**Robot cell with vision conveyor**

**Who needs it**
- Technical colleges and small factories, ordering from our catalogue. They want to teach or run glue and sealant work on moving parts without paying an integrator.
- One product: a six-axis arm, a belt conveyor watched by a camera, and an operator's table with a computer. The control cabinet and the air regulators are sold separately.

**The arm must**
- Carry 5 kg at its flange, tool included.
- Reach 800 mm from the base axis to the wrist centre, and turn 300° on its base.
- Repeat within ±0.1 mm.
- Offer a flange to ISO 9409-1-31.5-4-M5, and come with a tool that lays beads from 30 cc cartridges.
- Have no electric cable outside it to snag.

**The conveyor must**
- Carry parts up to 300 mm wide, 10 kg in all, at 0.2 m/s or more.
- Hold its belt 850 to 1,050 mm above the floor.
- Let the camera find parts while the belt moves.

**Site**
- Indoors on a concrete floor; arm protected to IP40.
- 230 V, 2.6 kW rated; air at 5 bar.
- Equipment within 3.5 x 2.0 m of floor (the fence is the customer's) and 350 kg.
- Emergency stop within reach on both sides of the belt, for use under ISO 10218.

**Business**
- 150 a year.
- Factory cost no more than €18,000, most of it expected to go on drives.

**Our shop**
- Ordinary machining, sheet-metal, welding, painting and assembly; outside suppliers for castings, forgings, mouldings, extrusions, springs, gears, printed parts, rubber, woodwork and electronics.

The designer's answer:

**How long an arm the belt asks for**

I start at the needle. Parts are 300 wide, so I take a belt of 340, with its surface at 955. The arm stands on one side of it, and the belt's far edge is 811 from the base axis. The needle's tip is 417 from the wrist centre, so with the tool upright the wrist works at 955 + 417 = 1,372. A pedestal of 630 puts the shoulder axis at 630 + 318 + 212 = 1,160, and 50 ahead of the base axis. The wrist must then be √(761² + 212²) = 790 from the shoulder. An upper arm of 425 and a forearm of 445, offset by 50, give 873. From the base axis that is 923, which also covers the brief's 800.

Stretched level, 5 kg at the flange has a lever of 995 about the shoulder: 5 × 9.81 × 0.995 = 49 N m. The links and drives bring the total to about 169 N m, by my estimate. This joint sizes the arm.

**Where the shoulder and elbow motors go**

A motor and reducer outside the shoulder cheek would be 65 + 125 long, and would stand about 280 from the middle of the arm. I put them on the axis inside the upper arm's hub instead. The cover then ends at 163, and the drive's weight adds almost nothing to the torque about its own axis. It also leaves the turret low at the back, so the arm can lean back 80°.

At the elbow, an in-line 400 W motor would end 245 from the middle. With the motor laid across the upper arm and a 1:1 toothed belt to the reducer, the cover ends at 148. J1, J4 and J5 use belts too. Slotted motor plates tension them.

J2, J3 and J5 are forks. The reducer's crossed-roller bearing carries one side and a thin ball bearing the other. That bearing runs on a hollow stub axle, which is also the harness's way through the joint. A one-sided joint would be cheaper, but it would leave the whole tilting moment to the reducer, and at J2, where the motor fills the axis, the cables would have no way through.

**Torque, joint by joint**

Repeatability calls for low backlash, so all six reducers are closed strain-wave units with their own output bearing.

- J2: size 32, 100:1, high-torque grade, 178 N m rated against the 169. The 750 W motor gives 2.39 × 100 = 239 N m before losses.
- J1 carries no weight, only acceleration. With about 18 kg m² stretched out (an estimate), its 250 N m peak gives 14 rad/s², so 237°/s takes about 0.3 s.
- J3: size 25, 73 N m. The payload takes 5 × 9.81 × 0.567 = 28 N m, and the forearm and wrist roughly as much again.
- J5: 11 N m. At the flange, 5 kg takes 5 × 9.81 × 0.122 = 6 N m, and the wrist itself less than 2. A full load may therefore have its centre only about 60 ahead of the flange.
- J4 has 17 N m and J6 5.4 N m. J6 holds 5 kg up to 110 off its axis.

Top speeds run the motors at 4,000 to 5,000 rpm, above their 3,000 rpm rating, so they are for short moves only.

**Running into the ends**

At full speed the stretched arm brings about 180 J to J2's stops. A pair of 30 x 30 polyurethane buffers takes this in 11 mm, with a peak of about 2 × 180 / 0.011 = 33 kN. Ribs behind the seats carry that into the castings. J3's lower end has a similar pair. J1, and J3 at its upper end, stop on sleeved steel pins that bend in a full-speed crash and are then driven out and renewed. That spares the castings, at the price of a repair. J5 ends on its fork; J4 and J6 rely on the controller.

**Castings and covers at 150 a year**

The six links are curved hollow shapes with bearing seats. Milling them from solid would waste most of the block, and die-casting tools would not pay back at 150. I choose sand-cast A356 with cores, walls mostly of 5 to 7, and machining stock on the bearing and reducer seats. Faces in the pull of the pattern are drafted. Aluminium here, with steel mainly in the stands, also keeps the mass down.

The side covers are moulded ABS, screwed down on 1 mm rubber gaskets. I make the forearm cover symmetrical, so one mould serves both sides. The cost aim decides other repeats as well: J4 and J5 share motor, reducer size and pulley, J1 and J2 share a motor, and the arm's pedestal and the camera's stand share a floor plate and a column section.

**Twelve cables and two hoses**

The harness enters behind the base panel and rises through a 28 bore in J1. It follows the left cheeks through the stub axles and passes J4 in a 16 bore. On the J2 axis it is clamped to a bridge, so its loop there only winds and unwinds. The wrist's leads part at a coupler under the left elbow cover, so they can be changed without stripping the shoulder. Only air leaves the arm, from the forearm to the tool in a twin coil.

**A belt that tracks and can be measured**

The belt slides on 2 mm stainless pans that also tie the two 30 x 90 extruded rails together. A bed of rollers would have many more bearings and would shake the parts under the camera. With μ = 0.3, 10 kg of parts and half the belt's 4.4 kg drag (10 + 2.2) × 9.81 × 0.3 = 36 N. The 40 W worm gear motor gives 3.3 N m at the roller, about 79 N at the belt. At 60 rpm the belt runs at about 0.26 m/s.

Both rollers are crowned by 0.5 at the ends. The tail plates slide ±15 and are pushed by jack screws, with all their screws reached from outside. Self-aligning tail bearings allow one plate to stand ahead of the other.

A camera on the wrist would see the belt only when the arm is over it. I put it on a stand behind the belt with two bar lights; it sees about 560 x 470. A 90 mm measuring wheel with 2,000 pulses resolves 283 / 2,000 = 0.14 mm of belt travel, so the controller knows how far a part has moved since its picture.

**Building and servicing it**

The base is built up on the bench and bolted to the pedestal. The turret follows, then the upper arm is lowered into its fork, then the elbow, forearm and wrist. The J3 and J5 reducers and the three stub axles go in from the sides, the harness next, then the covers and the tool. Jacking threads draw the stub axles out again. The encoder battery sits on its own small door in the base.

**Against the brief**

- Payload 5 kg, tool included: not shown yet. J2's 178 N m is only 5% above the estimated 169, and a load centred 60 ahead of the flange, the most J5 allows, adds 3. The links' and drives' weights and the reducer's losses have to be worked out before release; if J2 falls short, the links must be lightened or its reducer go up a size. Put 5 kg on top of the supplied tool and J2 is asked about 184 N m, 3% over its rating, so it bears that only briefly.
- Reach: met, 923. Base turn: met, 340°.
- Repeatability ±0.1: to be tested.
- Flange: met, though screw pockets break its 40 mm rim into eight lands. Bead tool for 30 cc cartridges: met.
- No electric cable outside the arm: met on all its moving links; the cabinet's cable leaves from the fixed base. The air coil at the wrist is exposed.
- Belt: width met, 340, for parts laid on past the measuring wheel, which stands over the belt near its tail; speed met, 0.26 m/s; 10 kg met by calculation; height met, 955.
- Finding parts on the move: to be tested. The camera hangs over the belt's middle, so that even the short side of its picture, 235 each way, takes in a part 300 wide. Standing 95 nearer the stand, it would have only 140 on the far side and could cut the part's edge off.
- Floor: met, about 3.1 x 1.7 m with the light rod, the stop at the drive end and the table's feet. The arm sweeps beyond that. Floor plates and conveyor feet are anchored to the concrete; the load on the anchors has still to be worked out.
- Mass: met, about 293 kg, estimated.
- Supply: the arm's motors are rated at 2.4 kW together, and the rest takes about 0.2 kW, which leaves nothing for losses if all run at their rating. The controller must therefore cap what the six drives draw together at 2.3 kW, which isn't in the model yet. With the 0.2 that makes 2.5, and leaves 0.1 for losses in the 24 V supplies; how much the cap slows fast moves has to be worked out. The real draw is to be tested. Air: met, the valve opens at 5 bar.
- IP40: to be tested.
- Stops: met close to the buttons, open between them. Each side of the belt has a button, one on the table and one behind the camera stand, but the belt's drive end is about 2 m from the nearer one. A third therefore stands at that end, on a plate bolted to the stand's side rail. It lies just past the belt, so nobody reaches over the belt for it. It is 1,480 from the base axis, and the needle sweeps 923 + 417 = 1,340; from the arm's side, outside that sweep, it is about 0.6 m away. Along the stand's side no spot is more than about 1.1 m from a button. That takes a step, so a pull cord must be added along that rail, unless the buyer, not yet asked, allows it. Midway along the arm's side it is 1.4 m, but that is within the needle's sweep, where nobody may stand while the arm runs. The place before the keyboard, about 1,240 from the base axis, lies within it too, so nobody may work there while the arm runs either. To make it usable then, the table must move out of the sweep, or a safety-rated limit must keep the arm away from it. The three are in series, each with its own socket on the junction box. The safety circuit is to be tested in the finished installation.
- 150 a year: sand casting and the single forearm-cover mould suit it; whether our shop has the hours isn't shown, and needs a sum.
- Cost: not costed; drives, castings and shop hours must be priced against the €18,000 before release. Shared motors, sand castings and the single forearm-cover mould serve it.

One shop cost remains: the long rails, the beds, the guard and some cast edges need deburring by hand.

design.py (build123d, millimetres) builds the pieces and their assembly, and ends with product, the parts list, where each made piece names the folder of its shop programs. Its other words: bodies: what moves as one, the first standing still; joins: how the copies of a body hold; joints: a tree, each at 0 in the pose drawn; couples: gears, screws, belts and cables; followers: pushed along until they touch; cables: drawn only; order: each copy with the way it comes from, and how far; show: about six seconds of the product at work; stands: false if it is held, hung or bolted down; mounted: what a wall, door or bench holds; in_place: wound, tied or threaded where it sits; yearly: how many are made in a year; spec: the ratings, loads, sizes and flows of such a product; drives: what moves each axis; tools: tool points with their payload; unit: two parts of one bought reducer or screw. Part 1 of 6:

FILE: design.py
import math
from bisect import bisect
from collections import namedtuple
from functools import cache
from itertools import accumulate

from build123d import *


# Link pieces are drawn from the side: x ahead, y up, z along the joint's axis to the arm's right.
# Belts lie under the right covers, the harness under the left ones.

# ---------------------------------------------------------------- axes and pose
PEDESTAL_H, BASE_H = 630, 318
SHOULDER = (50, 212)  # J2 from the top of the base
UPPER_ARM, ELBOW_RISE, FOREARM, FLANGE = 425, 50, 445, 122
HEADING, LEAN, DROOP, TOOL_TILT, TOOL_TURN = 116, -1.5, 12.5, 7, -90

# ---------------------------------------------------------------- hard stops of J2 and J3
# A pair of buffers takes 180 J, the stretched arm with 5 kg at J2's full speed, in 11 of stroke and with 32 kN; J3 brings 80 J, which take 8.
J2_MEETS, J3_MEETS = (-133, 81), (-54, 124)  # degrees at which the joints meet their buffers
BUFFER_D, BUFFER_H, BUFFER_M, BUFFER_STUD, BULGE = 30, 30, 8, 16, 4  # BULGE: room round a squeezed buffer
J2_BUFFERS, J3_BUFFERS = [(0, -18), (0, 18)], [(0, -58), (0, 58)]  # across their seats

# ---------------------------------------------------------------- screws, fits, foundry
PITCH = {3: 0.5, 4: 0.7, 5: 0.8, 6: 1, 8: 1.25, 10: 1.5, 12: 1.75}
CLEAR = {3: 3.4, 4: 4.5, 5: 5.5, 6: 6.6, 8: 9, 10: 11, 12: 13.5}
HEAD = {3: 5.5, 4: 7, 5: 8.5, 6: 10, 8: 13, 10: 16, 12: 18}
BUTTON = {3: 5.7, 4: 7.6, 5: 9.5, 6: 10.5, 8: 14}
KEY = {3: 2.5, 4: 3, 5: 4, 6: 5, 8: 6, 10: 8, 12: 10}
NUT = {4: 3.2, 6: 5.2}
SINK = {3: 6, 4: 8, 5: 10, 6: 11, 8: 15, 12: 20}
PLAY, WIDE_PLAY, LEAD_IN = 0.04, 0.1, 0.5  # off the diameter of a spigot, and of a wide one; chamfer at the mouth of a seat
EDGE = 0.3  # cut edges that a hand meets are broken by so much
BOND, PRESS, FLOAT = 0.04, 0.02, 0.2  # room for retaining compound at a bearing's ring; grip on a dowel; room round the pilot of a motor that its coupling centres
SLIP, PIN_PLAY, STRETCH = 0.02, 0.05, 0.5  # off a shaft or key that slides into a bearing or hub; room round the free end of a dowel; a buffer sleeve's grip on its pin
# Mastering: a key drops into both notches of J1, J4 and J6 at their zero, and a pin into both holes of J2 at 0, of J3 at 90 and of J5 at -90 degrees.
NOTCH_W, NOTCH_L, ZERO_D, ZERO_DEPTH = 5, 8, 5, 8
STOCK, RIDGE, DRAFT, WALL = 2, 6, 2, 5  # machining stock, and on faces that need draft; degrees; cast wall of the links

# ---------------------------------------------------------------- bought drives
Reducer = namedtuple("Reducer", "od flange pcd n m body depth face length bore shaft out_d out_pcd out_n out_m in_d in_pcd in_m")
SIZE32 = Reducer(147, 11, 132, 12, 5, 115, 32.5, 25, 65.5, 36, 44, 97, 72, 12, 5, 54, 45, 4)
SIZE25 = Reducer(115, 9, 102, 12, 4, 90, 27.5, 21, 55.5, 29, 35, 76, 57, 12, 4, 42, 35.5, 3)
SIZE17 = Reducer(84, 7, 74, 12, 3, 64, 28.5, 20, 56.5, 19, 24, 54, 40, 12, 3, 32, 25.5, 3)
SIZE14 = Reducer(74, 7, 64, 8, 3, 54, 26, 19, 52.5, 14, 18, 45, 34, 8, 3, 27, 20.5, 3)
PROUD, GAP = 4, 0.45  # the output stands so far out of its housing, as a pilot; room between the parts of a unit
Motor = namedtuple("Motor", "frame length cap pilot pcd m ear shaft reach key key_top")
M750 = Motor(80, 125, 26, 70, 90, 6, 8, 19, 35, 6, 2.5)
M400 = Motor(60, 120, 24, 50, 70, 5, 7, 14, 30, 5, 2)
M200 = Motor(60, 100, 24, 50, 70, 5, 7, 14, 30, 5, 2)
M100 = Motor(40, 90, 20, 30, 46, 4, 5, 8, 25, 3, 1.2)
GEAR_MOTOR = Motor(58, 38, 0, 20, 66, 4, 0, 10, 32, 3, 1.2)
WORM_BOX, WORM_MOTOR, WORM_OFFSET = 82, (37, 70), 10  # length of its gearbox; its motor, and how far that lies off the shaft
PLUG_W, PLUG_L, PLUG_H, SOCKET_H = 10, 16, 8, 2
Belt = namedtuple("Belt", "pitch width back land depth groove face rim rim_t hub hub_l")
HTD5 = Belt(5, 15, 1.17, 0.57, 2.16, 3, 17, 3.5, 1.5, 40, 6)
HTD3 = Belt(3, 9, 0.8, 0.38, 1.28, 2, 10.4, 2.2, 1.2, 28, 6)
TEETH = 40  # all pulleys of the arm, so that its belts are 1:1
COUPLING_T = {SIZE32: 8, SIZE14: 6}  # flange of a coupling: the screw heads on it run 9 clear of the J2 motor and 2 of the J6 motor
WEB, SKIRT, TENSION = 4, 3, 2  # web and pilot of a reducer pulley; travel of a motor plate each way
J1_PLATE, J3_PLATE, WRIST_PLATE = 8, 5, 8  # the wrist's plates and posts are aluminium, and lead their motors' heat into the links
J1_SPAN, J3_SPAN, J4_SPAN, J5_SPAN = 100, 175, 60, 165  # belts of 400, 550, 240 and 450
Bearing = namedtuple("Bearing", "d od b")
B6824, B6816, B6810, B6004 = Bearing(120, 150, 16), Bearing(80, 100, 10), Bearing(50, 65, 7), Bearing(20, 42, 12)
B2203 = Bearing(17, 40, 16)  # self-aligning to 1.5 degrees: one tail plate may be jacked 10 ahead of the other

# ---------------------------------------------------------------- base
BASE_WALL, BASE_FLAT, BASE_BACK = 6, 134, 162
DOME = [(180, 0), (177, 100), (166, 205), (150, 275), (134, BASE_H)]
FOOT_X, FOOT_Y, FOOT_T, FOOT_R = 112, 182, 25, 22
FOOT_BOLTS = [(x, y) for x in (-90, 90) for y in (-160, 160)]
FOOT_PINS, FOOT_PIN = [(-68, -148), (68, 168)], 8
PIN_SLOT, PIN_SLOT_WAY, PIN_SLOT_DEPTH = 3, 66.7, 17  # the second dowel's hole is drawn out toward the first
PAD_W, PAD_H, PAD_Z, PAD_R, PAD_BOW, PAD_BLEND = 204, 210, 145, 28, 300, 8
PANEL_W, PANEL_H, PANEL_T, WINDOW_W, WINDOW_H = 184, 192, 4, 160, 150
PANEL_SCREWS = [(y, side * z) for y, z in ((-80, 88), (0, 91), (80, 88)) for side in (-1, 1)]
PLUG_Z, PLUG_X, PLUG_M, PLUG_HEAD = 228, 167, 25, 40
TAG_W, TAG_H, TAG_Z = 105, 80, 146
TAG_SCREWS = [(x, z) for x in (-47, 47) for z in (-34, 34)]
J1_FACE = 4  # output face over the top of the base
J1_SEAT = BASE_H + J1_FACE - SIZE32.face
J1_DECK, J1_BOSS_R, J1_POST = 285, 92, 60  # underside of the deck; length of the motor posts
J1_POSTS = [(x, y) for x in (-45, 45) for y in (-68, 68)]
J1_STOP_R, J1_EARTH, BASE_CLIP, BASE_CLIP_POST = 112, (80, 0), (-148, 18), 30  # earth screw under the deck; harness clip under the motor plate
J1_DOG = J1_BUFFER = (J1_STOP_R, 0)  # the dog under the turret's front, the buffer at the base's back
J1_PIN, J1_SLEEVE, BASIN_D = (16, 70), (20, 20), 246  # the buffer's pin stands 30 deep in a boss; a crash at full speed bends it, and it is driven out
J1_RELIEF, J1_RELIEF_DEPTH, J1_PIN_BOSS = (18, 56, 8), 20, (36, 70)  # above that it stands free in a slot of the boss, so it gives way before the dog does
J1_PIN_FOOT, J1_NOTCH = J1_SEAT + J1_SLEEVE[1] - J1_PIN[1], (0, -131)
TUBE_T, TUBE_PILOT, J1_TUBE, J4_TUBE = (3, 2.5), 4, (88, 33, 28, 115), (48, 18, 16, 79)  # flanges' thickness; length of the pilots; flange, outside, bore and length of the cable tubes
BOX_AT, BOX_W, BOX_H, BOX_D, BOX_TOP = (-24, 0), 108, 160, 55, 88
BOX_SCREWS = [(u, v) for u in (-45, 45) for v in (-68, 68)]
INLET_AT, INLET_CUT, INLET_SCREWS = (-24, 18), (36, 86), [(u, v) for u in (-16, 16) for v in (-51.5, 51.5)]  # panel cut-out of a 16 B heavy-duty connector
PANEL_EARTH, PANEL_UNIONS, UNION_M, UNION_L = (12, 20), [(-62, -20), (-62, -4)], 8, 14  # under the box; both unions carry air
HOOD, HOOD_SEAT, HOOD_SCREWS, HOOD_EAR, TRUNK_D = (43, 93, 45), 5, [(-26.5, 0), (26.5, 0)], 10, 20  # the plug of the cabinet's cable, and that cable
DOOR_AT, DOOR_W, DOOR_H, DOOR_T, DOOR_CUT = (59, 0), 52, 126, 2, (36, 100)
DOOR_SCREWS = [(u, v) for u in (-20, 20) for v in (-57, 57)]
BOARD_AT, BOARD_W, BOARD_H, BOARD_T, BOARD_CORNER, BOARD_POST = (-24, -50), 96, 40, 1.6, 2, 10
BOARD_SCREWS = [(u, v) for u in (-36, 36) for v in (-15, 15)]
ENCODER_SOCKETS, TRUNK_SOCKET, CELL_SOCKET = [(-38.75 + 15.5 * k, 4) for k in range(6)], (-8, -11), (22, -13)

# ---------------------------------------------------------------- turret
RING_R, RING_H, RING_GAP = 131, 37, 1
TURRET_WALL, TURRET_GAP, TURRET_SEAT, TURRET_SEAM, TURRET_OUT = 6, 80, 92, 112, 162  # across: cheek's inner face, seat, cover's seam and face
TURRET_BODY = [(RING_H - 1, -129, 129, 129), (50, -128, 107, 127), (80, -124, 96, 124), (135, -109, 96, 117)]  # height, back, front, half width
TURRET_FORK = [(-150, 106), (-30, 82), (40, 80), (100, 52), (175, 52), (190, 250), (130, 345), (-30, 345), (-150, 180)]
TURRET_FLOOR, TURRET_BORE, FLOOR_SEAT_D, FLOOR_T = 19, 56, 92, 10
LIP_T, LIP_W = 7, 19  # rim of the cheeks, into which the covers are screwed
SHOULDER_RIM = [(-5, 43), (48, 43), (66, 53), (89, 100), (126, 136), (158, 212), (126, 288), (50, 320), (-26, 288), (-62, 238), (-92, 180), (-108, 130), (-96, 88), (-76, 53), (-58, 43)]
SHOULDER_FACE = [(-5, 80), (38, 81), (53, 90), (76, 122), (108, 153), (134, 212), (109, 272), (50, 297), (-12, 272), (-42, 228), (-68, 178), (-84, 128), (-81, 104), (-69, 87), (-53, 81)]
FACET_Y, FACET_SLANT, SCALLOP_D = 84, 45, 25  # a flat slope at the foot of each shoulder cover: where it leaves the face, and how steeply; the scallops round its two screws
SHOULDER_SCREWS = [(-59, 55), (45, 55), (146, 187), (96, 299), (-33, 264), (-81, 178)]
CHEEK_BORE, CHEEK_PCD, CHEEK_N, CHEEK_M, STUB_N = 122, 136, 8, 6, 6  # drive plate and stub axle
CAP_R, CAP_TOP, CAP_SCREWS = 56, 82, [(-65, 0), (65, 0), (0, -65)]
RING_PAD_SCREWS, RECESS, RECESS_Y, RECESS_X = [(x, RING_H / 2) for x in (-10, 10)], (70, 30, 6), 67, 118  # in the pads on the ring; the recess in the turret's back
FIXTURE_HOLES = [(-66, 128), (-40, 165), (-5, 135), (50, 100), (62, 122)]  # they hold the casting on the mill, and are plugged afterwards
CABLE_PORT_Y, CABLE_PORT_D = 68, 44  # from the turret's floor into the left cheek
PORT_SEAL, PORT_SEAL_BORE, PORT_GAP = (64, 73, 10), 18, 6  # its foam seal, and what the cable cap squeezes that to
SHUT_OFF = 3  # degrees by which the cap's mouth leans, where the halves of its mould meet
STUB_EARTH = 112.5  # degrees round the J2 stub axle to the turret's earth screw
J2_DOWEL, J2_PIN_R, J2_PIN_WAY, DRIVE_FLANGE, DRIVE_SKIRT = (6, 16), 69, 291, 156, 112  # a dowel clocks the drive plate
SHELF_T, SHELF_W, SHELF_BACK, STOP_RIB = 18, 70, 36, 10  # seats of the J2 buffers, and how far they run toward the wall; the ribs behind the stops
PAD_SLIDE = 6  # the front pad moves so far across its buffers in half their stroke

# ---------------------------------------------------------------- upper arm
HUB_R, HUB_HALF, J2_FACE, J2_MOTOR = 122, 77, 76, -12  # J2_FACE, J2_MOTOR: output face and motor flange across
J2_SEAT = J2_FACE - SIZE32.face
ARM_ROWS = [(-HUB_R, -HUB_R, HUB_R, 74, 5), (30, -121, 119, 74, 5), (68, -120, 106, 73, 4.2), (110, -119, 84, 69, 3.4), (154, -118, 57, 68, 3),
            (198, -117, 39, 74, 3), (248, -114, 32, 79, 3), (294, -111, 38, 80, 3), (330, -108, 46, 80, 3)]  # along, back, front, half width, fullness
ARM_GAP, ARM_SEAT, ARM_SEAM, ARM_OUT = 75, 82, 110, 147
ARM_FORK = [(-130, 266), (-52, 312), (-15, 304), (60, 266), (102, 400), (85, 490), (20, 528), (-70, 510), (-115, 420)]
ARM_BROW = {(28, 320): 14, (56, 364): 14, (16, 267): 4}  # the cheek stands so far ahead of its cover at these points
ARM_FLARE = [(0, 95), (45, 80), (70, 48), (90, 17), (ARM_SEAM + STOCK, 0)]  # across, and how far the cheek runs on down the arm there
ELBOW_RIM = [(-48, 189), (-14, 191), (10, 215), (16, 267), (28, 320), (56, 364), (80, 425), (57, 481), (0, 505), (-57, 481), (-84, 425), (-99, 345), (-105, 275), (-104, 222), (-84, 194)]
ELBOW_FACE = [(-48, 209), (-24, 211), (-9, 226), (-2, 268), (11, 325), (38, 378), (59, 425), (42, 467), (0, 484), (-42, 467), (-63, 425), (-83, 345), (-92, 275), (-91, 232), (-75, 212)]
ELBOW_SCREWS = [(-53, 472), (68, 444), (-89, 342), (23, 335), (-90, 214), (-5, 212)]
J3_SLANT, J3_FACE = 16, 70  # the J3 motor lies so many degrees behind the arm's line; output face across
J3_PLATE_SCREWS = [(x, y) for x in (-43, 43) for y in (-9, 9)]
J3_WINDOW = (70, 84)
FRONT_STOP, BACK_STOP, ARM_BACK = (72, 148, 28), (-126, 230, 180), (-118, 122, 180)  # place and direction of their faces; the front pad and the arm's back meet the J2 buffers
PAD_L, PAD_B, PAD_T, PAD_GRIP, PAD_SCREWS = 32, 30, 11, 4, [(-8, 0), (8, 0)]
FRONT_PAD_B, FRONT_RIB, BACK_RIB = 66, 46, 36  # the front pad spans two buffers; depth of the ribs across the arm behind both faces
HEEL_R, HEEL_WAY, HEEL_HALF = 104, -17, 71  # a heel on each flank of the elbow meets a buffer in the fork at J3's lower end, whichever way J4 stands
HEEL, ABUTMENT = [(0, -18), (0, 14), (-30, 18), (-30, -10)], [(0, -16), (-26, -16), (-55, -3), (-48, 9), (0, 33)]  # outlines of the heel and of that buffer's seat: ahead of the face, and away from J3
J3_STOP_R, J3_LUG_WAY, J3_LUG_D = 74, 117, 22  # a lug of the elbow meets a sleeved pin in the right cheek at J3's upper end
STOP_PIN, J3_PIN_L, J3_PIN_TIP, J3_SLEEVE = 12, 45, 63, (24, 11)  # a crash at full speed bends the pin, and it is driven out
J3_RELIEF_W, J3_RELIEF_RUN, J3_RELIEF_DEPTH, J3_PILLAR_W = 16, 14, 8, 32  # the slot in the cheek into which it bends, and the pillar that holds it
J3_WEB_R, J3_WEB_WAYS = 44, (65, 110)  # a web ties the lug to the hub between these directions
J2_ZERO = (-85, -30)
J2_POSTS, J2_POST, BRIDGE_T = [(-46, -10), (-46, 10)], 130, 3  # a bridge over the J2 motor holds the harness on that axis
FLAT_CLAMP, FLAT_CLAMP_SCREWS = (30, 14, 9), [(-26, 0), (26, 0)]  # its opening squeezes twelve leads that pack into 30.7 x 9
COUPLER_PITCH, COUPLER_IN, COUPLER_OUT, COUPLER_SCREWS = 10, 14, 14, [(-43, 0), (43, 0)]  # the wrist's harness parts over the left window

# ---------------------------------------------------------------- elbow housing
NECK_R, NECK_X, ELBOW_HALF = 65, 127, 72
ELBOW_ROWS = [(-110, -54, 56, 44, 2.5), (-66, -65, 78, 56, 2.8), (-40, -75, 92, 64, 3), (0, -79, 106, 68, 3.4), (42, -68, 114, 68, 3.2),
              (80, -46, 117, 67, 2.6), (108, -29, 116, 66, 2.2), (NECK_X + RIDGE, ELBOW_RISE - NECK_R, ELBOW_RISE + NECK_R, NECK_R, 2)]  # along, bottom, top, half width, fullness
CAP_SLANT, CAP_SEAM, CAP_H, CAP_PEAK, CAP_FACE = 20, 66, 42, (16, 0), 0.24  # CAP_FACE: its flat, as a share of its rim
CAP_RIM = [(-75, 0), (-73.5, -20), (-66, -38), (-45, -53), (-16, -58), (15, -54.5), (40, -48.5), (60.5, -39.5), (75.5, -23), (80.5, 0)]
CAP_CROWN = [(0, 0), (0.3, 0.16), (0.6, 0.37), (0.85, 0.66), (1, 1)]
ELBOW_CAP_SCREWS = [(u, z) for u in (-55, 57) for z in (-33, 33)]
J3_WALL, J3_BORE, J3_SEAT_D = 10.5, 46, 72  # wall on the J3 output, its bore, seat of the screw heads
J4_FACE, J4_WALL, J4_POST = 131, 101, 40  # output face; back of the reducer's wall; length of the motor posts
J4_SEAT = J4_FACE - SIZE17.face
J4_POSTS = [(-41, -11), (41, -11), (-36, -29), (36, -29)]
J4_WELL_D, J4_BACK_D = 110, 108
TOP_STOP = (88, 119, 90)
TOP_LUG = [(2, 100), (2, 117), (12, 118), (46, 115), (46, 100)]
NECK_BOSS, NECK_BOSS_D, NECK_BOSS_Z, J4_NOTCH_R = (100, 103), 18, 50, 64

# ---------------------------------------------------------------- forearm and wrist
FORE_BACK = NECK_X + 1 - FOREARM
FORE_ROWS = [(-360, NECK_R, 2), (-305, NECK_R, 2), (-285, 73, 2.4), (-255, 86, 3.1), (-200, 98, 4.2), (-130, 102, 5), (-10, 102, 5), (NECK_R, 102, 5)]  # along, half width before the flats, fullness
FORE_GAP, FORE_SEAT, FORE_SEAM, FORE_OUT = 49, 57, 66, 110
FORE_FORK = [(-67, 20), (-127, 82), (50, 82), (82, 30), (82, -30), (50, -82), (-127, -82), (-67, -20)]
FORE_RIM = [(-298, 0), (-288, -25), (-260, -46), (-200, -58), (-130, -61), (-60, -61), (0, -60), (42, -42), (59, 0)]
FORE_FACE = [(-260, 0), (-254, -14), (-236, -25), (-195, -32), (-130, -36), (-60, -37), (0, -37), (26, -26), (37, 0)]
FORE_SCREWS = [(52, 0), *((x, side * y) for x, y in ((-40, 52), (-166, 51), (-260, 36)) for side in (-1, 1))]
NECK_SEAT, NECK_BORE, NECK_SEAT_D, CROTCH_D = 9.5, 30, 51, 54  # thickness, bore and seat of the wall on J4; way in for its screws
J5_FACE, J5_WINDOW, J5_WELL_R = 44, (68, 84), 46
FORE_UNIONS, CROTCH_PLUG = [(-125, -9), (-125, 9)], (-80, -70)  # the air leaves under the forearm; from where to where the bung sits
SADDLE, SADDLE_RISE, SADDLE_SCREWS = (104, 66), 10, [(x, y) for x in (-43, 43) for y in (-24, 24)]  # it holds the J5 motor over its window
WRIST_R, WRIST_HALF, BARREL_R, WRIST_FRONT, WRIST_WALL, WRIST_ROOM = 58, 46, 44.5, 83, 8, 33
BELL_D, BELL_T, BELL_SPIGOT, BELL_PILOT, BELL_PCD, BELL_N, J6_MOTOR = 90, 10, 70, 6, 81, 6, 47
J6_SEAT = WRIST_FRONT + BELL_T
J5_ZERO_R, BELL_NOTCH, FLANGE_NOTCH, FLANGE_NOTCH_L = 55, (0, 44), (0, 35), 3.5

# ---------------------------------------------------------------- tool flange (ISO 9409-1-31.5-4-M5) and tool, along J6 from the wrist centre
ISO_PCD, ISO_RIM, ISO_BORE, ISO_PIN, FLANGE_D, FLANGE_DISC = 31.5, 40, 20, 5, 72, 117
J6_FACE = J6_SEAT + SIZE14.face
FLANGE_HOLE, FLANGE_SINK, FLANGE_SINK_DEPTH = 3.2, 6, 4  # holes to ISO 273 fine keep the M3 heads off the walls of their pockets, which open through the rim
FLANGE_SCREW_WAY = 22.5  # degrees from the flange's dowel to the first screw of the J6 output
ADAPTER_D, ADAPTER_END, STEM_D, STEM_NECK, STEM_END, STEM_PILOT, TOOL_T, TOOL_W = 70, 141, 75, 38, 160, 16, 8, 50
STEM_PCD, HEAD_SCREWS = 56, [(12, 0), (0, 12), (-12, 0)]
TOOL_BACK, TOOL_FRONT, TOOL_END, SPACER_T = -19, 83, 328, 10
SLIDE_W, SLIDE_FROM, SLIDE_TO, SLIDE_SCREWS, VALVE_SCREWS = 36, 228, 362, [(0, 250), (0, 300)], [(0, 336), (0, 352)]
VALVE_W, VALVE_FROM, VALVE_JOINT, VALVE_TO, NEEDLE = 30, 265, 310, 360, 417
VALVE_Y = TOOL_BACK + 2 * TOOL_T + SPACER_T + VALVE_W / 2
BACK_SCREWS, BAR_SCREWS = [(x, TOOL_BACK + TOOL_T / 2) for x in (-18, 18)], [(x, TOOL_FRONT - 15) for x in (-2, 16)]
BAR_KNEE, BAR_TO, BAR_HORN, BAR_W, BAR_T, BAR_BLOCK = 4, 175, (42, 135), 30, 5, (32, 20, 22)  # BAR_HORN: length and direction of its short leg
VALVE_AIR, VALVE_INLET, FITTING_SLANT, FITTING_L = VALVE_JOINT - 8, 343, 30, 22
HEAD_PILOT, HEAD_PIN, HEAD_PIN_L, TOOL_CLIP = (10, 5), 4, 24, (10, 50)  # a pilot and a dowel locate head and back on the stem; screw of the hose clip
HEAD_PIN_AT, FLANGE_PIN_L, FLANGE_PIN_IN = [(0, TOOL_BACK + TOOL_T / 2)], 28, 6
CARTRIDGE_X, CARTRIDGE_D, CARTRIDGE_TOP, CARTRIDGE_SEAT, LUER = -40, 25, 194, 331, (4, 8)  # the fluid is carried beside the valve
COIL_D, COIL_TURNS, COIL_ENDS = 24, 16, ((-92, -84, -5), (5, -150, -52))  # 1200 of twin air hose; J5 and J6 at their ends take 880

# ---------------------------------------------------------------- pedestal and camera stand
FLOOR_PLATE, ANCHORS, ANCHOR_D = (340, 450, 20), [(x, y) for x in (-128, 128) for y in (-175, 175)], 22
COLUMN, COLUMN_WALL, COLUMN_R, PEDESTAL_TOP = (160, 200), 6, 12, 15.5  # the top is a plate of 16, ground flat after welding
STAND_AT, STAND_H, STAND_TOP, STAND_T, STAND_CAP = (-805, 1060), 1000, (310, 245), 10, 8
STAND_SCREWS = [(x, y) for x in (-135, 0, 135) for y in (-110, 110)]
POST_D, POST_L, CLAMP_W, CLAMP_SPAN, CLAMP_END, SLIT = 30, 837, 45, 50, 30, 2
CAMERA_Z, CAMERA_ROD, CAMERA_REACH = 1667, (16, 620), 405  # height; diameter and length of its rod; how far that stands out in front, with the camera over the belt's middle
LIGHT_Z, LIGHT_ROD, LIGHT_REACH = 1437, (30, 400), 135
HANGER, HANGER_TOP, CAMERA_DROP, CAMERA_SCREWS = (32, 125, 20), 20, 60, [(0, -72), (0, -98)]
HANGER_HOLE, STRAP_SLOT = ((0, -30), 8), 26
HOLDER, HOLDER_SCREWS, CROSSBAR = (70, 60, 30), [(x, y) for x in (-25, 25) for y in (-23, 23)], (600, 35, 8)
LIGHT_X, LIGHT, STRAP_W, STRAP_T, STRAP_DROP, LIGHT_SCREWS = 155, (45, 410, 28), 36, 5, 24, [(0, -y) for y in (40, 150, 260, 370)]
JUNCTION_Z, JUNCTION, JUNCTION_SCREWS = 745, (60, 180, 22), [(0, -81), (0, 81)]
STOP_AT, STOP_BOX, STOP_SCREWS, STOP_GLAND = (44, 175), (68, 68, 53), [(-20, 27), (20, -27)], 20  # the stop button for the belt's far side, over the junction box

# ---------------------------------------------------------------- conveyor, from midway between the rollers
CONVEYOR_AT, ROLLER_X, ROLLER_D, ROLLER_WALL, ROLLER_L, BELT_T = (-370, 641, 913), 1490, 80, 3, 360, 2
BELT_W = ROLLER_L - 20  # it may wander 10 each way on the rollers, and is then still 2 off the side plates
CROWN, CROWN_L = 0.5, 90  # the rollers fall away at their ends, so that the belt tracks
Section = namedtuple("Section", "w h corner lip room depth floor")  # a slotted profile, with slots of 8
RAIL, PROFILE = Section(30, 90, 2, 2.2, 16.5, 9, 8), Section(40, 40, 4, 4.5, 20, 12.2, 9)
RAIL_Y, RAIL_FROM, RAIL_TO, SLOT_Z, SLOT_W, CORE_D = 200, -1535, 1415, 30, 8.2, 6.8
SIDE_T, SIDE_H, SIDE_BACK, TAIL_NOSE, SEAT_LEDGE, GRIP = 18, 100, 160, 45, 2.5, 8  # side plates of the rollers; shoulder behind a bearing; thickness under a rail screw's head
SIDE_SCREWS, SPACER_SCREWS = [(x, z) for x in (-145, -95) for z in (-SLOT_Z, SLOT_Z)], [(x, z) for x in (-22, 22) for z in (-22, 22)]
TAIL_SCREWS, TAIL_TRAVEL, NUT_SLOT, WASHER = [(x, z) for x in (-135, -55) for z in (-SLOT_Z, SLOT_Z)], 30, 10.2, (6.4, 17, 3)  # driven from outside, through the rails, into nuts that slide in the tail plates
TAKE_UP_X, TAKE_UP_W, TAKE_UP_Y, JACK_Y, JACK_L = -190, 18, (-55, 40), -45, 60  # the jack screw lies under the belt's return run, where a key swings
SHAFT_D, DISC_T, DISC_Y, END_FLOAT = 25, 10, 164, 1  # a roller's near bearing locates it; the far one's outer ring floats in its seat
BED_L, BED_X, BED_T, BED_LIP, BED_SCREWS = 840, [-795, 45, 885], 2, 28, [-300, 300]
TONGUE_TO, TONGUE_W = -1400, 356  # the first bed runs on between the tail plates, under the measuring wheel
LEG_X, LEG_Y, LEG, LEG_WALL, BRACE_Z, LEG_FOOT, LEG_PLATE = 810, 161, 40, 2, 697, (130, 15), (120, 460, GRIP)
LEG_SCREWS = [(x, y) for x in (-40, 40) for y in (-RAIL_Y - RAIL.w / 2, RAIL_Y + RAIL.w / 2)]
FOOT_ANCHOR = (0, 43)  # for a floor anchor M12
SPACER_SPAN, SPACER_CUT = 78, 73  # the guard's spacer runs so far toward the motor, and ends short of the rail
DRIVE_SLANT, DRIVE_SPAN, DRIVE_TEETH, DRIVE_T, DRIVE_BELT = 43, 165, 30, 8, 26  # belt of 480, so far outside the rail
GEAR_POST, GEAR_PLATE, GEAR_POSTS, GLAND_AT = 30, 4, [(x, y) for x in (-8, -60) for y in (-35, 35)], (80, WORM_OFFSET)  # inside the guard
GUARD_R, GUARD_D, GUARD_T, GUARD_SCREWS = 45, 88, 1.5, [50, 130]
WHEEL_X, WHEEL_Y, WHEEL_D, WHEEL_W, WHEEL_ARM, WHEEL_ARM_Y, WHEEL_ARM_H = -1335, 120, 90, 14, 120, 176, 54
PIVOT_ROD, PIVOT_SCREWS, ENCODER_D, ENCODER_L, ENCODER_PCD = (20, 113), [(-26, 0), (26, 0)], 44, 40, 30
PIVOT_W, PIVOT_HEAD = (70, 32), 18
END_STOP, STOP_PLATE, STOP_PLATE_SCREWS = (150, 20), (260, 68), [(-60, 0), (-20, 0)]  # the stop button past the belt's drive end, outside the needle's reach, from the far rail's end; its plate
SHOULDER_D, SHOULDER_L, END_PLAY = 10, 10.2, 0.1  # the arm swings on a shoulder screw, in a plastic bush
FLANGED_BUSH_BORE = 10  # shaft diameter
FLANGED_BUSH_OD = 12  # housing bore
FLANGED_BUSH_L = 10  # length in all, flange included
FLANGED_BUSH_FLANGE = 18  # flange diameter
FLANGED_BUSH_T = 1  # flange thickness
FLANGED_BUSH_CH = 0.8  # length of the lead-in outside
PIVOT_H = ROLLER_D / 2 + BELT_T + WHEEL_D / 2 - RAIL.h / 2

# ---------------------------------------------------------------- table
TABLE_AT, TABLE, TABLE_H, TOP_T, MAT_T, LOW_RAIL = (-1090, -15), (832, 700), 875, 18, 2, 110
TABLE_X, TABLE_Y, TABLE_FOOT, FOOT_OUT = 391, 325, (80, 25), 20
HIGH_RAIL = TABLE_H - MAT_T - TOP_T - PROFILE.w / 2
TOP_SCREWS = [-280, 0, 280]
MONITOR_AT, MONITOR, MONITOR_TILT, MONITOR_UP, BEZEL, MONITOR_FOOT = (0, 178), (470, 390, 35), 16, 58, 20, (313, 204)
KEYBOARD_AT, KEYBOARD, KEY_PITCH = (14, -106), (530, 215, 22), 21.5
KEY_LAMPS, KEY_LAMP_D = [(170 + 32 * k, 78) for k in range(3)], 7  # over the number pad
TABLE_STOP, STOP_WASHER = (-335, -265), (4.3, 9, 0.8)  # the operator's stop button, beside the keyboard and outside the needle's reach
STOP_LEAD, STOP_LEAD_D = (0, -75), 8  # from that button to where its cable goes down through the top

# ---------------------------------------------------------------- covers and harness
TURRET_BUNDLE, ARM_BUNDLE, FORE_BUNDLE, TOOL_BUNDLE = 17, 13, 11, 5  # bores of the clips, whose cushions squeeze bundles of 18, 13.7, 11.8 and 6
ELBOW_CLIP, ELBOW_CLIP_POST, TIE_Z, TIE_W = (-46, 30), 40, -35, 3.6  # the elbow's clip stands on the J4 motor plate; a tie holds the J6 leads on their motor
ARM_CLIP, FORE_CLIP, TURRET_CLIP, CLIP_W = (-66, 322), (-112, 26), (-22, 104), 12  # screws of the harness clips in the left cheeks; width of a clip
COVER_WALL, COVER_FLOOR, WELL_D, WELL_WALL, SUNK_GRIP = 2.5, 3, 9, 2, 6  # SUNK_GRIP: under the sunk screws of boxes
COVER_FILLET = COVER_WALL / 2  # in the corners where a moulding's walls meet
GASKET_W, GASKET_T, SEALED = 9, 1, 0.8  # gaskets under the covers, and what they are squeezed to
COVER_CROWN = [(0, 0), (0.3, 0.09), (0.6, 0.28), (0.85, 0.61), (1, 1)]  # height, and way from the rim's outline to the face's


# ================================================================ sketching helpers
UP = (Align.CENTER, Align.CENTER, Align.MIN)
RIGHT, LEFT = Plane.XY, Plane((0, 0, 0), (1, 0, 0), (0, 0, -1))
AHEAD, ABOVE = Plane((0, 0, 0), (0, 0, -1), (1, 0, 0)), Plane((0, 0, 0), (1, 0, 0), (0, 1, 0))
CENTRE = [(0, 0)]


def toward(r, degrees, about=(0, 0)):
    return about[0] + r * math.cos(math.radians(degrees)), about[1] + r * math.sin(math.radians(degrees))


def circle_of(pcd, n, start=0, about=(0, 0)):
    return [toward(pcd / 2, start + 360 * k / n, about) for k in range(n)]


def moved(points, by, degrees=0):
    return [tuple((Pos(*by) * Rot(0, 0, degrees) * Pos(*p)).position)[:2] for p in points]


def flipped(points):
    return [(x, -y) for x, y in points]


def spots(plane, points, height=0):
    return [plane.location * Pos(x, y, height) for x, y in points]


def facing(x, y, degrees):
    """A plane at (x, y) of a link that looks that way."""
    return Plane((x, y, 0), (*toward(1, degrees + 90), 0), (*toward(1, degrees), 0))


def buffer_seat(face, degrees, axis, pad=0):
    """Place and direction of the seat whose buffers a link's face, or the pad on it, meets when it has turned so far about that axis."""
    x, y, way = face
    return *moved([toward(pad + BUFFER_H, way, (x, y))], axis, degrees)[0], way + degrees + 180


def turned(profile):
    """A solid of revolution about z from (radius, height) corners."""
    return Solid.revolve(Face(Wire.make_polygon([(r, 0, z) for r, z in profile])), 360, Axis.Z)


def spun(profile):
    """Adds a turned body from (radius, height) corners; a third number chamfers that corner."""
    corners = []
    for before, (r, z, *size), after in zip(profile[-1:] + profile, profile, profile[1:] + profile[:1]):
        corners += [tuple(Vector(r, z) + (Vector(*to[:2]) - Vector(r, z)).normalized() * size[0])[:2] for to in (before, after)] if size else [(r, z)]
    add(turned(corners))


def block(x, y, z, mode=Mode.ADD):
    """A box between (from, to) along each axis."""
    with Locations((x[0], y[0], z[0])):
        Box(x[1] - x[0], y[1] - y[0], z[1] - z[0], align=Align.MIN, mode=mode)


def rod(plane, points, d, start, end, mode=Mode.ADD):
    with Locations(*spots(plane, points, min(start, end))):
        Cylinder(d / 2, abs(end - start), align=UP, mode=mode)


def bore(plane, points, d, start, end):
    rod(plane, points, d, start, end, Mode.SUBTRACT)


def boss(plane, points, d, start, end, mode=Mode.ADD):
    """A round boss that is d across at its end and drafted toward it."""
    with Locations(*spots(plane, points)):
        add(turned([(0, start), (d / 2 + abs(end - start) * math.tan(math.radians(DRAFT)), start), (d / 2, end), (0, end)]), mode=mode)


def seat(plane, points, d, mouth, floor):
    """A bore that locates, with a lead-in at its mouth."""
    with Locations(*spots(plane, points)):
        add(turned([(0, floor), (d / 2, floor), (d / 2, mouth - LEAD_IN), (d / 2 + LEAD_IN, mouth), (d / 2 + LEAD_IN, mouth + 0.5), (0, mouth + 0.5)]), mode=Mode.SUBTRACT)


def tapped(plane, points, m, top, depth):
    """Blind threads, with the tap drill's hole under them."""
    core, floor = (m - PITCH[m]) / 2, top - depth - 2 * PITCH[m]
    with Locations(*spots(plane, points)):
        add(turned([(0, top + 0.5), (m / 2, top + 0.5), (m / 2, top - depth), (core, top - depth), (core, floor), (0, floor - 0.36 * core)]), mode=Mode.SUBTRACT)


def reamed(plane, points, d, top, depth):
    """Blind holes for pins, with the drill's hole under them."""
    core, floor = d / 2 - 0.1, top - depth - 1
    with Locations(*spots(plane, points)):
        add(turned([(0, top + 0.5), (d / 2, top + 0.5), (d / 2, top - depth), (core, top - depth), (core, floor), (0, floor - 0.36 * core)]), mode=Mode.SUBTRACT)


def notch(plane, at, degrees, top, depth=NOTCH_L):
    """A zero notch, which runs out that way from its round end."""
    with BuildSketch(plane.offset(top - depth)) as shape:
        with Locations(toward(5, degrees, at)):
            SlotCenterToCenter(10, NOTCH_W, rotation=degrees)
    extrude(shape.sketch, depth + 0.5, mode=Mode.SUBTRACT)


def sunk(plane, points, m, floor, top, bottom=-1):
    """Holes for cap screws whose heads lie on the floor of a counterbore."""
    bore(plane, points, SINK[m], floor, top + 1)
    bore(plane, points, CLEAR[m], bottom, floor + 1)


def skim(plane, height):
    """Mills off all that stands above that height."""
    with Locations(plane.location * Pos(0, 0, height)):
        Box(1400, 1400, 150, align=UP, mode=Mode.SUBTRACT)


def slab(corners, half, radius, grow=0):
    """A block with round corners that is drafted both ways from z = 0: the core between the cheeks of a fork."""
    rim = Wire.make_polygon(corners if sum(a[0] * b[1] - a[1] * b[0] for a, b in zip(corners, corners[1:] + corners[:1])) > 0 else corners[::-1])
    rim = rim.fillet_2d(radius, rim.vertices())
    rim = rim.offset_2d(grow) if grow else rim
    face, ridge = Face(rim), 0.2  # the ridge lies just off the parting, where the skin has its seam
    upper, lower = (Solid.extrude_taper(face, (0, 0, half + grow - way * ridge), DRAFT) for way in (1, -1))
    return upper.fuse(lower.mirror(Plane.XY)).moved(Pos(0, 0, ridge))


def closed(points, z, inset=0, like=None):
    """A smooth closed outline through anticlockwise points, at height z, drawn in by inset."""
    like = like or points
    steps = [0, *accumulate(math.dist(a, b) for a, b in zip(like, like[1:] + like[:1]))]
    curve = lambda through: Edge.make_spline([(x, y, z) for x, y in through], periodic=True, parameters=steps)
    if inset:
        ways = [curve(points).geom_adaptor().DN(s, 1) for s in steps[:-1]]
        points = [(x - inset * w.Y() / w.Magnitude(), y + inset * w.X() / w.Magnitude()) for (x, y), w in zip(points, ways)]
    ways, loop, half = [Vector(curve(points).geom_adaptor().DN(s, 1)) for s in steps], [(x, y, z) for x, y in points + points[:1]], len(points) // 2
    return Wire([Edge.make_spline(loop[a:b + 1], [ways[a], ways[b]], parameters=steps[a:b + 1], scale=False) for a, b in ((0, half), (half, len(points)))])


def both_sides(half):
    return half + flipped(half[-2:0:-1])


def cross_section(x, y0, y1, half, n, slope):
    """The outline across X at x: y0 to y1 wide, half to each side of the parting. n: 2 an ellipse, 3 full, 6 nearly square. Both halves lean in by slope, the draft."""
    y, wide, edges = (y0 + y1) / 2, (y1 - y0) / 2, []
    for high in (half, -half):
        lean = min(slope * half, 0.6 * wide)
        turns = [k * math.pi / 400 for k in range(401)]
        rise = [abs(math.sin(t)) ** (2 / n) if 0 < k < 400 else 0 for k, t in enumerate(turns)]
        fine = [(y + (wide - lean * r) * math.copysign(abs(math.cos(t)) ** (2 / n), math.cos(t)), high * r) for t, r in zip(turns, rise)]
        run = [0, *accumulate(math.dist(a, b) for a, b in zip(fine, fine[1:]))]
        between = [(bisect(run, s := run[-1] * k / 12) - 1, s) for k in range(1, 12)]
        points = [fine[0], *([a + (b - a) * (s - run[i]) / (run[i + 1] - run[i]) for a, b in zip(fine[i], fine[i + 1])] for i, s in between), fine[-1]]
        ways = [Vector(0, -lean, way * high).normalized() * (run[-1] / 12) for way in (1, -1)]
        edges.append(Edge.make_spline([(x, *p) for p in points], ways, parameters=list(range(13)), scale=False))
    return Wire(edges)


def rounded(row, depth, how):
    """Rows that close an end over depth, as a "dome" or as a "barrel" about z."""
    x, y0, y1, half, n = row
    y = (y0 + y1) / 2
    return [(x + depth * (1 - math.sqrt(1 - f * f)), y + (y0 - y) * f, y + (y1 - y) * f, half * (f if how == "dome" else 1 - (1 - f) ** 4 * 1.3), n)
            for f in (0.12, 0.2, 0.3, 0.4, 0.5, 0.6, 0.7, 0.8, 0.87, 0.93, 0.97, 0.99, 1)]


def even(rows):
    """Rows at even steps, on curves that pass through the given ones and never overshoot them."""
    steps = [math.hypot(b[0] - a[0], max(abs(v - u) for u, v in zip(a[1:4], b[1:4]))) for a, b in zip(rows, rows[1:])]
    rates = [[(v - u) / h for u, v in zip(a, b)] for a, b, h in zip(rows, rows[1:], steps)]
    slopes = [rates[0], *([2 * p * q / (p + q) if p * q > 0 else 0 for p, q in zip(a, b)] for a, b in zip(rates, rates[1:])), rates[-1]]
    out, count = [], min(max(round(sum(steps) / 18), 18), 32)
    for i in range(count):
        s, k = i * sum(steps) / (count - 1), 0
        while k < len(steps) - 1 and s > steps[k]:
            s, k = s - steps[k], k + 1
        t, h = s / steps[k], steps[k]
        out.append([(1 + 2 * t) * (1 - t) ** 2 * a + t * (1 - t) ** 2 * h * p + t * t * (3 - 2 * t) * b + t * t * (t - 1) * h * q for a, b, p, q in zip(rows[k], rows[k + 1], slopes[k], slopes[k + 1])])
    return out


def sculpt(rows, wall=0, start=None, end=None, at=Plane.XY):
    """A smooth drafted solid along X through rows (x, y0, y1, half, n). start, end: (depth, how) closes that end. With wall: the room inside."""
    around = lambda rows, k: (rows[max(k - 1, 0)], rows[min(k + 1, len(rows) - 1)])
    rate = lambda rows, k, i: (around(rows, k)[1][i] - around(rows, k)[0][i]) / (around(rows, k)[1][0] - around(rows, k)[0][0])
    rows = [(r[0], *(r[i] + way * wall * math.hypot(1, rate(rows, k, i)) for i, way in ((1, 1), (2, -1), (3, -1))), r[4]) for k, r in enumerate(rows)]
    for way, how in ((1, start), (-1, end)):
        if how:
            first, *rest = rows[::way]
            rows = (rounded((first[0] + way * wall, *first[1:]), way * (how[0] - wall), how[1]) + rest)[::way]
    rows = even(rows)
    steep = [min(math.hypot(1, max(abs(rate(rows, k, 1)), abs(rate(rows, k, 2)))), 4) for k in range(len(rows))]
    return Solid.make_loft([at * cross_section(*r, math.tan(math.radians(1.5)) * s) for r, s in zip(rows, steep)])


# ================================================================ castings: each is its skin less its cores, then machined
PRINT = 22  # length of a core print
BACK = Plane((0, 0, PAD_Z), (0, 1, 0), (1, 0, 0))
FRONT = Plane((0, 0, PLUG_Z), (0, -1, 0), (-1, 0, 0))
SIDE = Plane((0, 0, TAG_Z), (1, 0, 0), (0, -1, 0))
BEHIND, BELOW = Plane((0, 0, 0), (0, 0, 1), (-1, 0, 0)), Plane((0, 0, 0), (1, 0, 0), (0, -1, 0))


def sides(points):
    """The same places on the right and on the left of a link."""
    return (RIGHT, points), (LEFT, flipped(points))


def keep(half):
    Box(2000, 2000, 2 * half, mode=Mode.INTERSECT)


def dome(wall, bottom, top):
    """The base's bell, cut flat at the sides and the back."""
    with BuildPart() as bell:
        with BuildSketch(Plane.XZ):
            with BuildLine():
                side = [(DOME[0][0] - wall, -30), *((r - wall * 1.05, z) for r, z in DOME[1:]), (DOME[-1][0] - wall - 5, BASE_H + 12)]
                Spline(*side)
                Polyline(side[-1], (0, side[-1][1]), (0, side[0][1]), side[0])
            make_face()
        revolve(axis=Axis.Z)
        with BuildSketch(Plane.XY.offset(bottom)):
            back, flat = BASE_BACK - 3 - wall, BASE_FLAT - wall
            Polygon(*both_sides([(-200, 0), (-200, -flat), (back - flat * math.tan(math.radians(DRAFT)), -flat), (back, 0)]), align=None)
        extrude(amount=top - bottom, mode=Mode.INTERSECT)
    return bell.part


def barrel(w, h, r, bulge):
    """A rectangle with round corners whose sides stand out in the middle."""
    with BuildSketch() as shape:
        Polygon(*both_sides([(-w / 2 - bulge, 0), (-w / 2, -h / 2), (0, -h / 2 - bulge), (w / 2, -h / 2), (w / 2 + bulge, 0)]), align=None)
        fillet([v for v in vertices() if abs(v.X * v.Y) > 1], r)
    return shape.sketch


def foot_outline():
    with BuildSketch() as foot:
        Circle(DOME[0][0] + 2)
        Polygon(*both_sides([(-200, 0), (-200, -BASE_FLAT - 2), (BASE_BACK - 6, -BASE_FLAT - 2), (BASE_BACK - 1, 0)]), align=None, mode=Mode.INTERSECT)
        with BuildSketch() as ears:
            Polygon(*both_sides([(-FOOT_X - 6, 0), (-FOOT_X, -FOOT_Y), (FOOT_X, -FOOT_Y), (FOOT_X + 6, 0)]), align=None)
            fillet(vertices().filter_by_position(Axis.X, -FOOT_X - 1, FOOT_X + 1), FOOT_R)
    return foot.sketch


@cache
def base_skin():
    with BuildPart() as base:
        extrude(Pos(0, 0, -RIDGE) * foot_outline(), 2 * FOOT_T)
        with BuildSketch(Plane.YZ):  # the foot's top falls toward its tips
            Polygon((-FOOT_Y - 1, FOOT_T + STOCK), (0, FOOT_T + 6), (FOOT_Y + 1, FOOT_T + STOCK), (FOOT_Y + 1, 80), (-FOOT_Y - 1, 80), align=None)
        extrude(amount=200, both=True, mode=Mode.SUBTRACT)
        add(dome(0, 0, BASE_H + RIDGE))
        pad = barrel(PAD_W, PAD_H, PAD_R, 4).face()  # connector pad, blended into the bell at its top and sides
        extrude(BACK.offset(BASE_BACK + RIDGE) * pad.fillet_2d(PAD_BOW, pad.vertices().filter_by_position(Axis.Y, -1, 1)), -60, taper=-16)
        fillet(edges(Select.NEW).filter_by_position(Axis.Z, PAD_Z - PAD_H / 4, BASE_H), PAD_BLEND)
        boss(FRONT, CENTRE, PLUG_HEAD + 4, 150, PLUG_X + STOCK)
    return base.part

@cache
def base_core():
    with BuildPart() as core:
        add(dome(BASE_WALL, -PRINT, J1_DECK + 5))
        with BuildSketch(Plane.XZ):  # hollows under the feet
            Polygon((-56, -PRINT), (56, -PRINT), (52, FOOT_T - 8), (-52, FOOT_T - 8), align=None)
        extrude(amount=FOOT_Y - 8, both=True, taper=1.2)
        rod(RIGHT, CENTRE, 2 * J1_BOSS_R, J1_DECK - STOCK, BASE_H, Mode.SUBTRACT)
        with Locations((*J1_BUFFER, J1_PIN_FOOT)):  # boss of the stop pin, tied to the deck and by a rib to the wall
            Box(*J1_PIN_BOSS, BASE_H - J1_PIN_FOOT, align=UP, mode=Mode.SUBTRACT)
        block((J1_BOSS_R - STOP_RIB, BASE_BACK), (-J1_PIN_BOSS[1] / 2, J1_PIN_BOSS[1] / 2), (J1_DECK - STOCK, BASE_H), Mode.SUBTRACT)
        block((J1_STOP_R, BASE_BACK), (-STOP_RIB / 2, STOP_RIB / 2), (J1_PIN_FOOT, BASE_H), Mode.SUBTRACT)
        with Locations(BACK.location * Pos(0, 0, BASE_BACK - 9)):  # frame behind the panel
            Box(PAD_W - 16, PAD_H - 10, 30, align=UP, mode=Mode.SUBTRACT)
        rod(BACK, PANEL_SCREWS, 14, BASE_BACK - 15, BASE_BACK, Mode.SUBTRACT)
        rod(FRONT, CENTRE, PLUG_HEAD - 2, PLUG_X - 16, PLUG_X + 20, Mode.SUBTRACT)
        rod(RIGHT, CENTRE, SIZE32.body - 2 * STOCK, J1_DECK - 10, BASE_H)
        add(turned([(0, J1_SEAT + STOCK), (BASE_FLAT - 10, J1_SEAT + STOCK), (BASE_FLAT - 9, BASE_H + PRINT), (0, BASE_H + PRINT)]))  # basin under the turret
        extrude(BACK.offset(100) * barrel(WINDOW_W, WINDOW_H, 14, 2), BASE_BACK + PRINT - 100)
    return core.part


def j1_relief_outline():
    with BuildSketch() as outline:
        with Locations(J1_BUFFER):
            RectangleRounded(*J1_RELIEF)
    return outline.sketch


def make_base():
    with BuildPart() as base:
        add(base_skin())
        add(base_core(), mode=Mode.SUBTRACT)
        for plane, height in (LEFT, 0), (RIGHT, BASE_H), (BACK, BASE_BACK):
            skim(plane, height)
        bore(RIGHT, FOOT_BOLTS, CLEAR[12], -1, 2 * FOOT_T)
        with Locations((0, FOOT_Y, FOOT_T), (0, -FOOT_Y, FOOT_T)):  # faces under the bolts
            Box(400, 2 * (FOOT_Y - BASE_FLAT - 4), 8, align=UP, mode=Mode.SUBTRACT)
        bore(RIGHT, FOOT_PINS, FOOT_PIN, -1, 2 * FOOT_T)
        with BuildSketch(), Locations(FOOT_PINS[1]):
            SlotCenterToCenter(PIN_SLOT, FOOT_PIN, rotation=PIN_SLOT_WAY)
        extrude(amount=PIN_SLOT_DEPTH, mode=Mode.SUBTRACT)
        bore(RIGHT, CENTRE, BASIN_D, J1_SEAT, BASE_H)
        bore(RIGHT, CENTRE, 2 * J1_BOSS_R - 6, J1_DECK - 6, J1_DECK)
        seat(RIGHT, CENTRE, SIZE32.body, J1_SEAT, J1_DECK - 1)
        bore(RIGHT, circle_of(SIZE32.pcd, SIZE32.n), SIZE32.m, J1_DECK - 1, J1_SEAT + 1)
        bore(RIGHT, [*J1_POSTS, J1_EARTH], 6, J1_DECK - 1, J1_SEAT + 1)
        bore(RIGHT, [J1_BUFFER], J1_PIN[0] - PRESS, J1_PIN_FOOT - 1, J1_SEAT + 1)
        extrude(RIGHT.offset(J1_SEAT) * j1_relief_outline(), -J1_RELIEF_DEPTH, mode=Mode.SUBTRACT)
        notch(RIGHT, J1_NOTCH, 270, BASE_H)
        tapped(BACK, PANEL_SCREWS, 4, BASE_BACK, 8)
        bore(FRONT, CENTRE, PLUG_HEAD + 10, PLUG_X, PLUG_X + 10)
        bore(FRONT, CENTRE, PLUG_M, PLUG_X - 20, PLUG_X + 1)
        bore(SIDE, TAG_SCREWS, 3, BASE_FLAT - 10, BASE_FLAT + 1)
    return base.part


J2_PIN = toward(J2_PIN_R, J2_PIN_WAY)
FRONT_SEAT = Plane(facing(*buffer_seat(FRONT_STOP, J2_MEETS[0], SHOULDER, PAD_T)).location * Pos(PAD_SLIDE, 0))
BACK_SEAT = facing(*buffer_seat(ARM_BACK, J2_MEETS[1], SHOULDER))


def turret_body(wall):
    ring = circle_of(2, 16)
    ovals = [(y, [((back + front) / 2 + u * ((front - back) / 2 - wall), v * (half - wall - 0.5)) for u, v in ring]) for y, back, front, half in TURRET_BODY]
    return Solid.make_loft([ABOVE * closed(points, y - wall * (y < 60), like=ring) for y, points in ovals])


def turret_cheeks(inset, reach):
    """Both cheeks and what lies between them: the cover's outline, drafted from the middle."""
    outline = lambda z: closed(SHOULDER_RIM, z, inset - 1 - (TURRET_SEAM - abs(z)) * math.tan(math.radians(1.3)))
    return [Solid.make_loft([outline(z * k / 2 - 0.3 * (k == 0)) for k in range(3)]) for z in (reach, -reach)]


def turret_mouth(side):
    """The opening under a shoulder cover."""
    between = [tuple(Vector(rim) + (Vector(face) - Vector(rim)).normalized() * LIP_W)[:2] for rim, face in zip(SHOULDER_RIM, SHOULDER_FACE)]
    return Solid.make_loft([closed(between, side * z, inset, SHOULDER_RIM) for z, inset in ((TURRET_SEAM - LIP_T - 2, 0), (TURRET_SEAM + PRINT, 1.5))])


@cache
def turret_skin():
    with BuildPart() as turret:
        add(turret_body(0))
        keep(TURRET_SEAM + STOCK - 0.5)
        add(turned([(0, RING_GAP - RIDGE), (RING_R, RING_GAP - RIDGE), (RING_R, RING_H - 3), (RING_R - 2, RING_H - 0.5), (90, RING_H + 2), (0, RING_H + 2)]).moved(ABOVE.location))
        add(turret_cheeks(0, TURRET_SEAM + STOCK))
        with BuildSketch(*[side.offset(RING_R - 8) for side in (RIGHT.shift_origin((0, RING_H / 2)), LEFT.shift_origin((0, RING_H / 2)))]):  # pads for the zero mark
            SlotOverall(44, 28)
        extrude(amount=9, taper=8)
    return turret.part


@cache
def turret_fork():
    return slab(TURRET_FORK, TURRET_GAP, 15)


@cache
def turret_core():
    with BuildPart() as core:
        add(turret_body(TURRET_WALL))
        add(turret_cheeks(TURRET_WALL, TURRET_SEAM))
        keep(TURRET_SEAM - LIP_T)
        rod(ABOVE, CENTRE, 2 * (RING_R - TURRET_WALL - 3), RING_GAP + FLOOR_T, RING_H - 6)  # the ring is hollow all round
        with Locations((0, 0, TURRET_GAP), (0, 0, -TURRET_GAP - TURRET_WALL - 1)):  # inner walls of the cheeks
            Box(500, 800, TURRET_WALL + 1, align=UP, mode=Mode.SUBTRACT)
        rod(ABOVE, CENTRE, 146, 0, TURRET_FLOOR + STOCK, Mode.SUBTRACT)
        block((-PORT_SEAL[0] / 2, PORT_SEAL[0] / 2), (0, TURRET_FLOOR + STOCK), (-TURRET_GAP - 1, -50), Mode.SUBTRACT)  # sill under the cable cap
        with Locations((-RECESS_X - 15 + TURRET_WALL, RECESS_Y, 0)):  # pad behind the recess
            Box(30, RECESS[1] + 10, RECESS[0] + 10, mode=Mode.SUBTRACT)
        edge = BUFFER_D / 2 + 1
        with Locations(*(plane.location * Pos(way * (SHELF_BACK - edge) / 2, 0, -SHELF_T) for plane, way in ((FRONT_SEAT, -1), (BACK_SEAT, 1)))):  # seats of the J2 buffers
            Box(SHELF_BACK + edge, SHELF_W, SHELF_T, align=UP, mode=Mode.SUBTRACT)
        block((CAP_R, FRONT_SEAT.origin.X), (0, TURRET_FLOOR + STOCK), (-SHELF_W / 2, SHELF_W / 2), Mode.SUBTRACT)
        block((-RING_R, BACK_SEAT.origin.X + STOP_RIB), (0, BACK_SEAT.origin.Y - SHELF_T / 2), (-STOP_RIB / 2, STOP_RIB / 2), Mode.SUBTRACT)
        well = BUFFER_D + 2 * BULGE  # the front pair stands in a well, flush with the turret's slope
        extrude(FRONT_SEAT * Pos(well / 2 - PAD_SLIDE, 0) * barrel(2 * well, SHELF_W + 2 * BULGE, BUFFER_D / 2, 0.8), 1.5 * BUFFER_H)
        for side, points in sides([SHOULDER]):
            rod(side, points, DRIVE_FLANGE + 4, TURRET_GAP + 1, TURRET_SEAT + STOCK, Mode.SUBTRACT)
        boss(LEFT, flipped([TURRET_CLIP]), 16, TURRET_GAP + 1, TURRET_SEAM - 10, Mode.SUBTRACT)
        rod(RIGHT, [SHOULDER], CHEEK_BORE - 2 * STOCK, -TURRET_SEAM, TURRET_SEAM)
        rod(LEFT, [(0, -CABLE_PORT_Y)], CABLE_PORT_D, TURRET_GAP - 5, TURRET_SEAT + 4)
        rod(ABOVE, CENTRE, TURRET_BORE - 2 * STOCK, -PRINT, RING_H)
        add([turret_mouth(1), turret_mouth(-1)])
    return core.part


def recess_outline():
    with BuildSketch() as outline:
        with Locations((0, RECESS_Y)):
            RectangleRounded(*RECESS)
    return outline.sketch


def make_turret():
    with BuildPart() as turret:
        add(turret_skin())
        add(turret_core(), mode=Mode.SUBTRACT)
        add(turret_fork(), mode=Mode.SUBTRACT)
        skim(BELOW, -RING_GAP)
        seat(BELOW, CENTRE, SIZE32.out_d, -RING_GAP, -J1_FACE)
        bore(ABOVE, CENTRE, TURRET_BORE, 0, RING_H)
        bore(ABOVE, CENTRE, FLOOR_SEAT_D, TURRET_FLOOR, TURRET_FLOOR + 6)
        bore(ABOVE, circle_of(SIZE32.out_pcd, SIZE32.out_n), CLEAR[SIZE32.out_m], 0, TURRET_FLOOR + 1)
        bore(ABOVE, CAP_SCREWS, 4, 0, TURRET_FLOOR + STOCK + 1)
        bore(ABOVE, [J1_DOG], 10, 0, TURRET_FLOOR)
        for plane in FRONT_SEAT, BACK_SEAT:
            bore(plane, J2_BUFFERS, BUFFER_M, -SHELF_T - 4, 1)
        with Locations((0, RING_H + 1, TURRET_SEAM), (0, RING_H + 1, -TURRET_SEAM - 10)):  # faces for the covers
            Box(400, 400, 10, align=(Align.CENTER, Align.MIN, Align.MIN), mode=Mode.SUBTRACT)
        for side, points in sides([SHOULDER]):
            bore(side, points, DRIVE_FLANGE + 2, TURRET_SEAT, TURRET_SEAT + 4)
            seat(side, points, CHEEK_BORE, TURRET_SEAT, TURRET_GAP - 1)
        bore(RIGHT, circle_of(CHEEK_PCD, CHEEK_N, 0, SHOULDER), CHEEK_M, -TURRET_SEAT - 1, TURRET_SEAT + 1)
        bore(RIGHT, FIXTURE_HOLES, 5, -TURRET_SEAT, TURRET_SEAT)
        for side, points in sides(SHOULDER_SCREWS):
            bore(side, points, 4, TURRET_SEAM - LIP_T - 1, TURRET_SEAM + 1)
        tapped(LEFT, flipped([TURRET_CLIP]), 5, TURRET_SEAM - 10, 11)
        bore(RIGHT, moved([J2_PIN], SHOULDER), J2_DOWEL[0] + PIN_PLAY, TURRET_GAP - 1, TURRET_SEAT + 1)
        bore(LEFT, flipped(moved([J2_ZERO], SHOULDER)), ZERO_D, TURRET_GAP - 1, TURRET_SEAT)
        notch(BELOW, J1_NOTCH, 270, -RING_GAP)
        for side, points in sides(RING_PAD_SCREWS):
            tapped(side, points, 3, RING_R + 1, 6)
        extrude(BEHIND.offset(RECESS_X) * recess_outline(), 15, mode=Mode.SUBTRACT)
    return turret.part


ALONG_ARM = Plane((0, 0, 0), (0, 1, 0), (0, 0, 1))
J3 = (0, UPPER_ARM)
J3_WAY = 90 - J3_SLANT  # from the motor toward the elbow
J3_MOTOR = toward(-J3_SPAN, J3_WAY, J3)
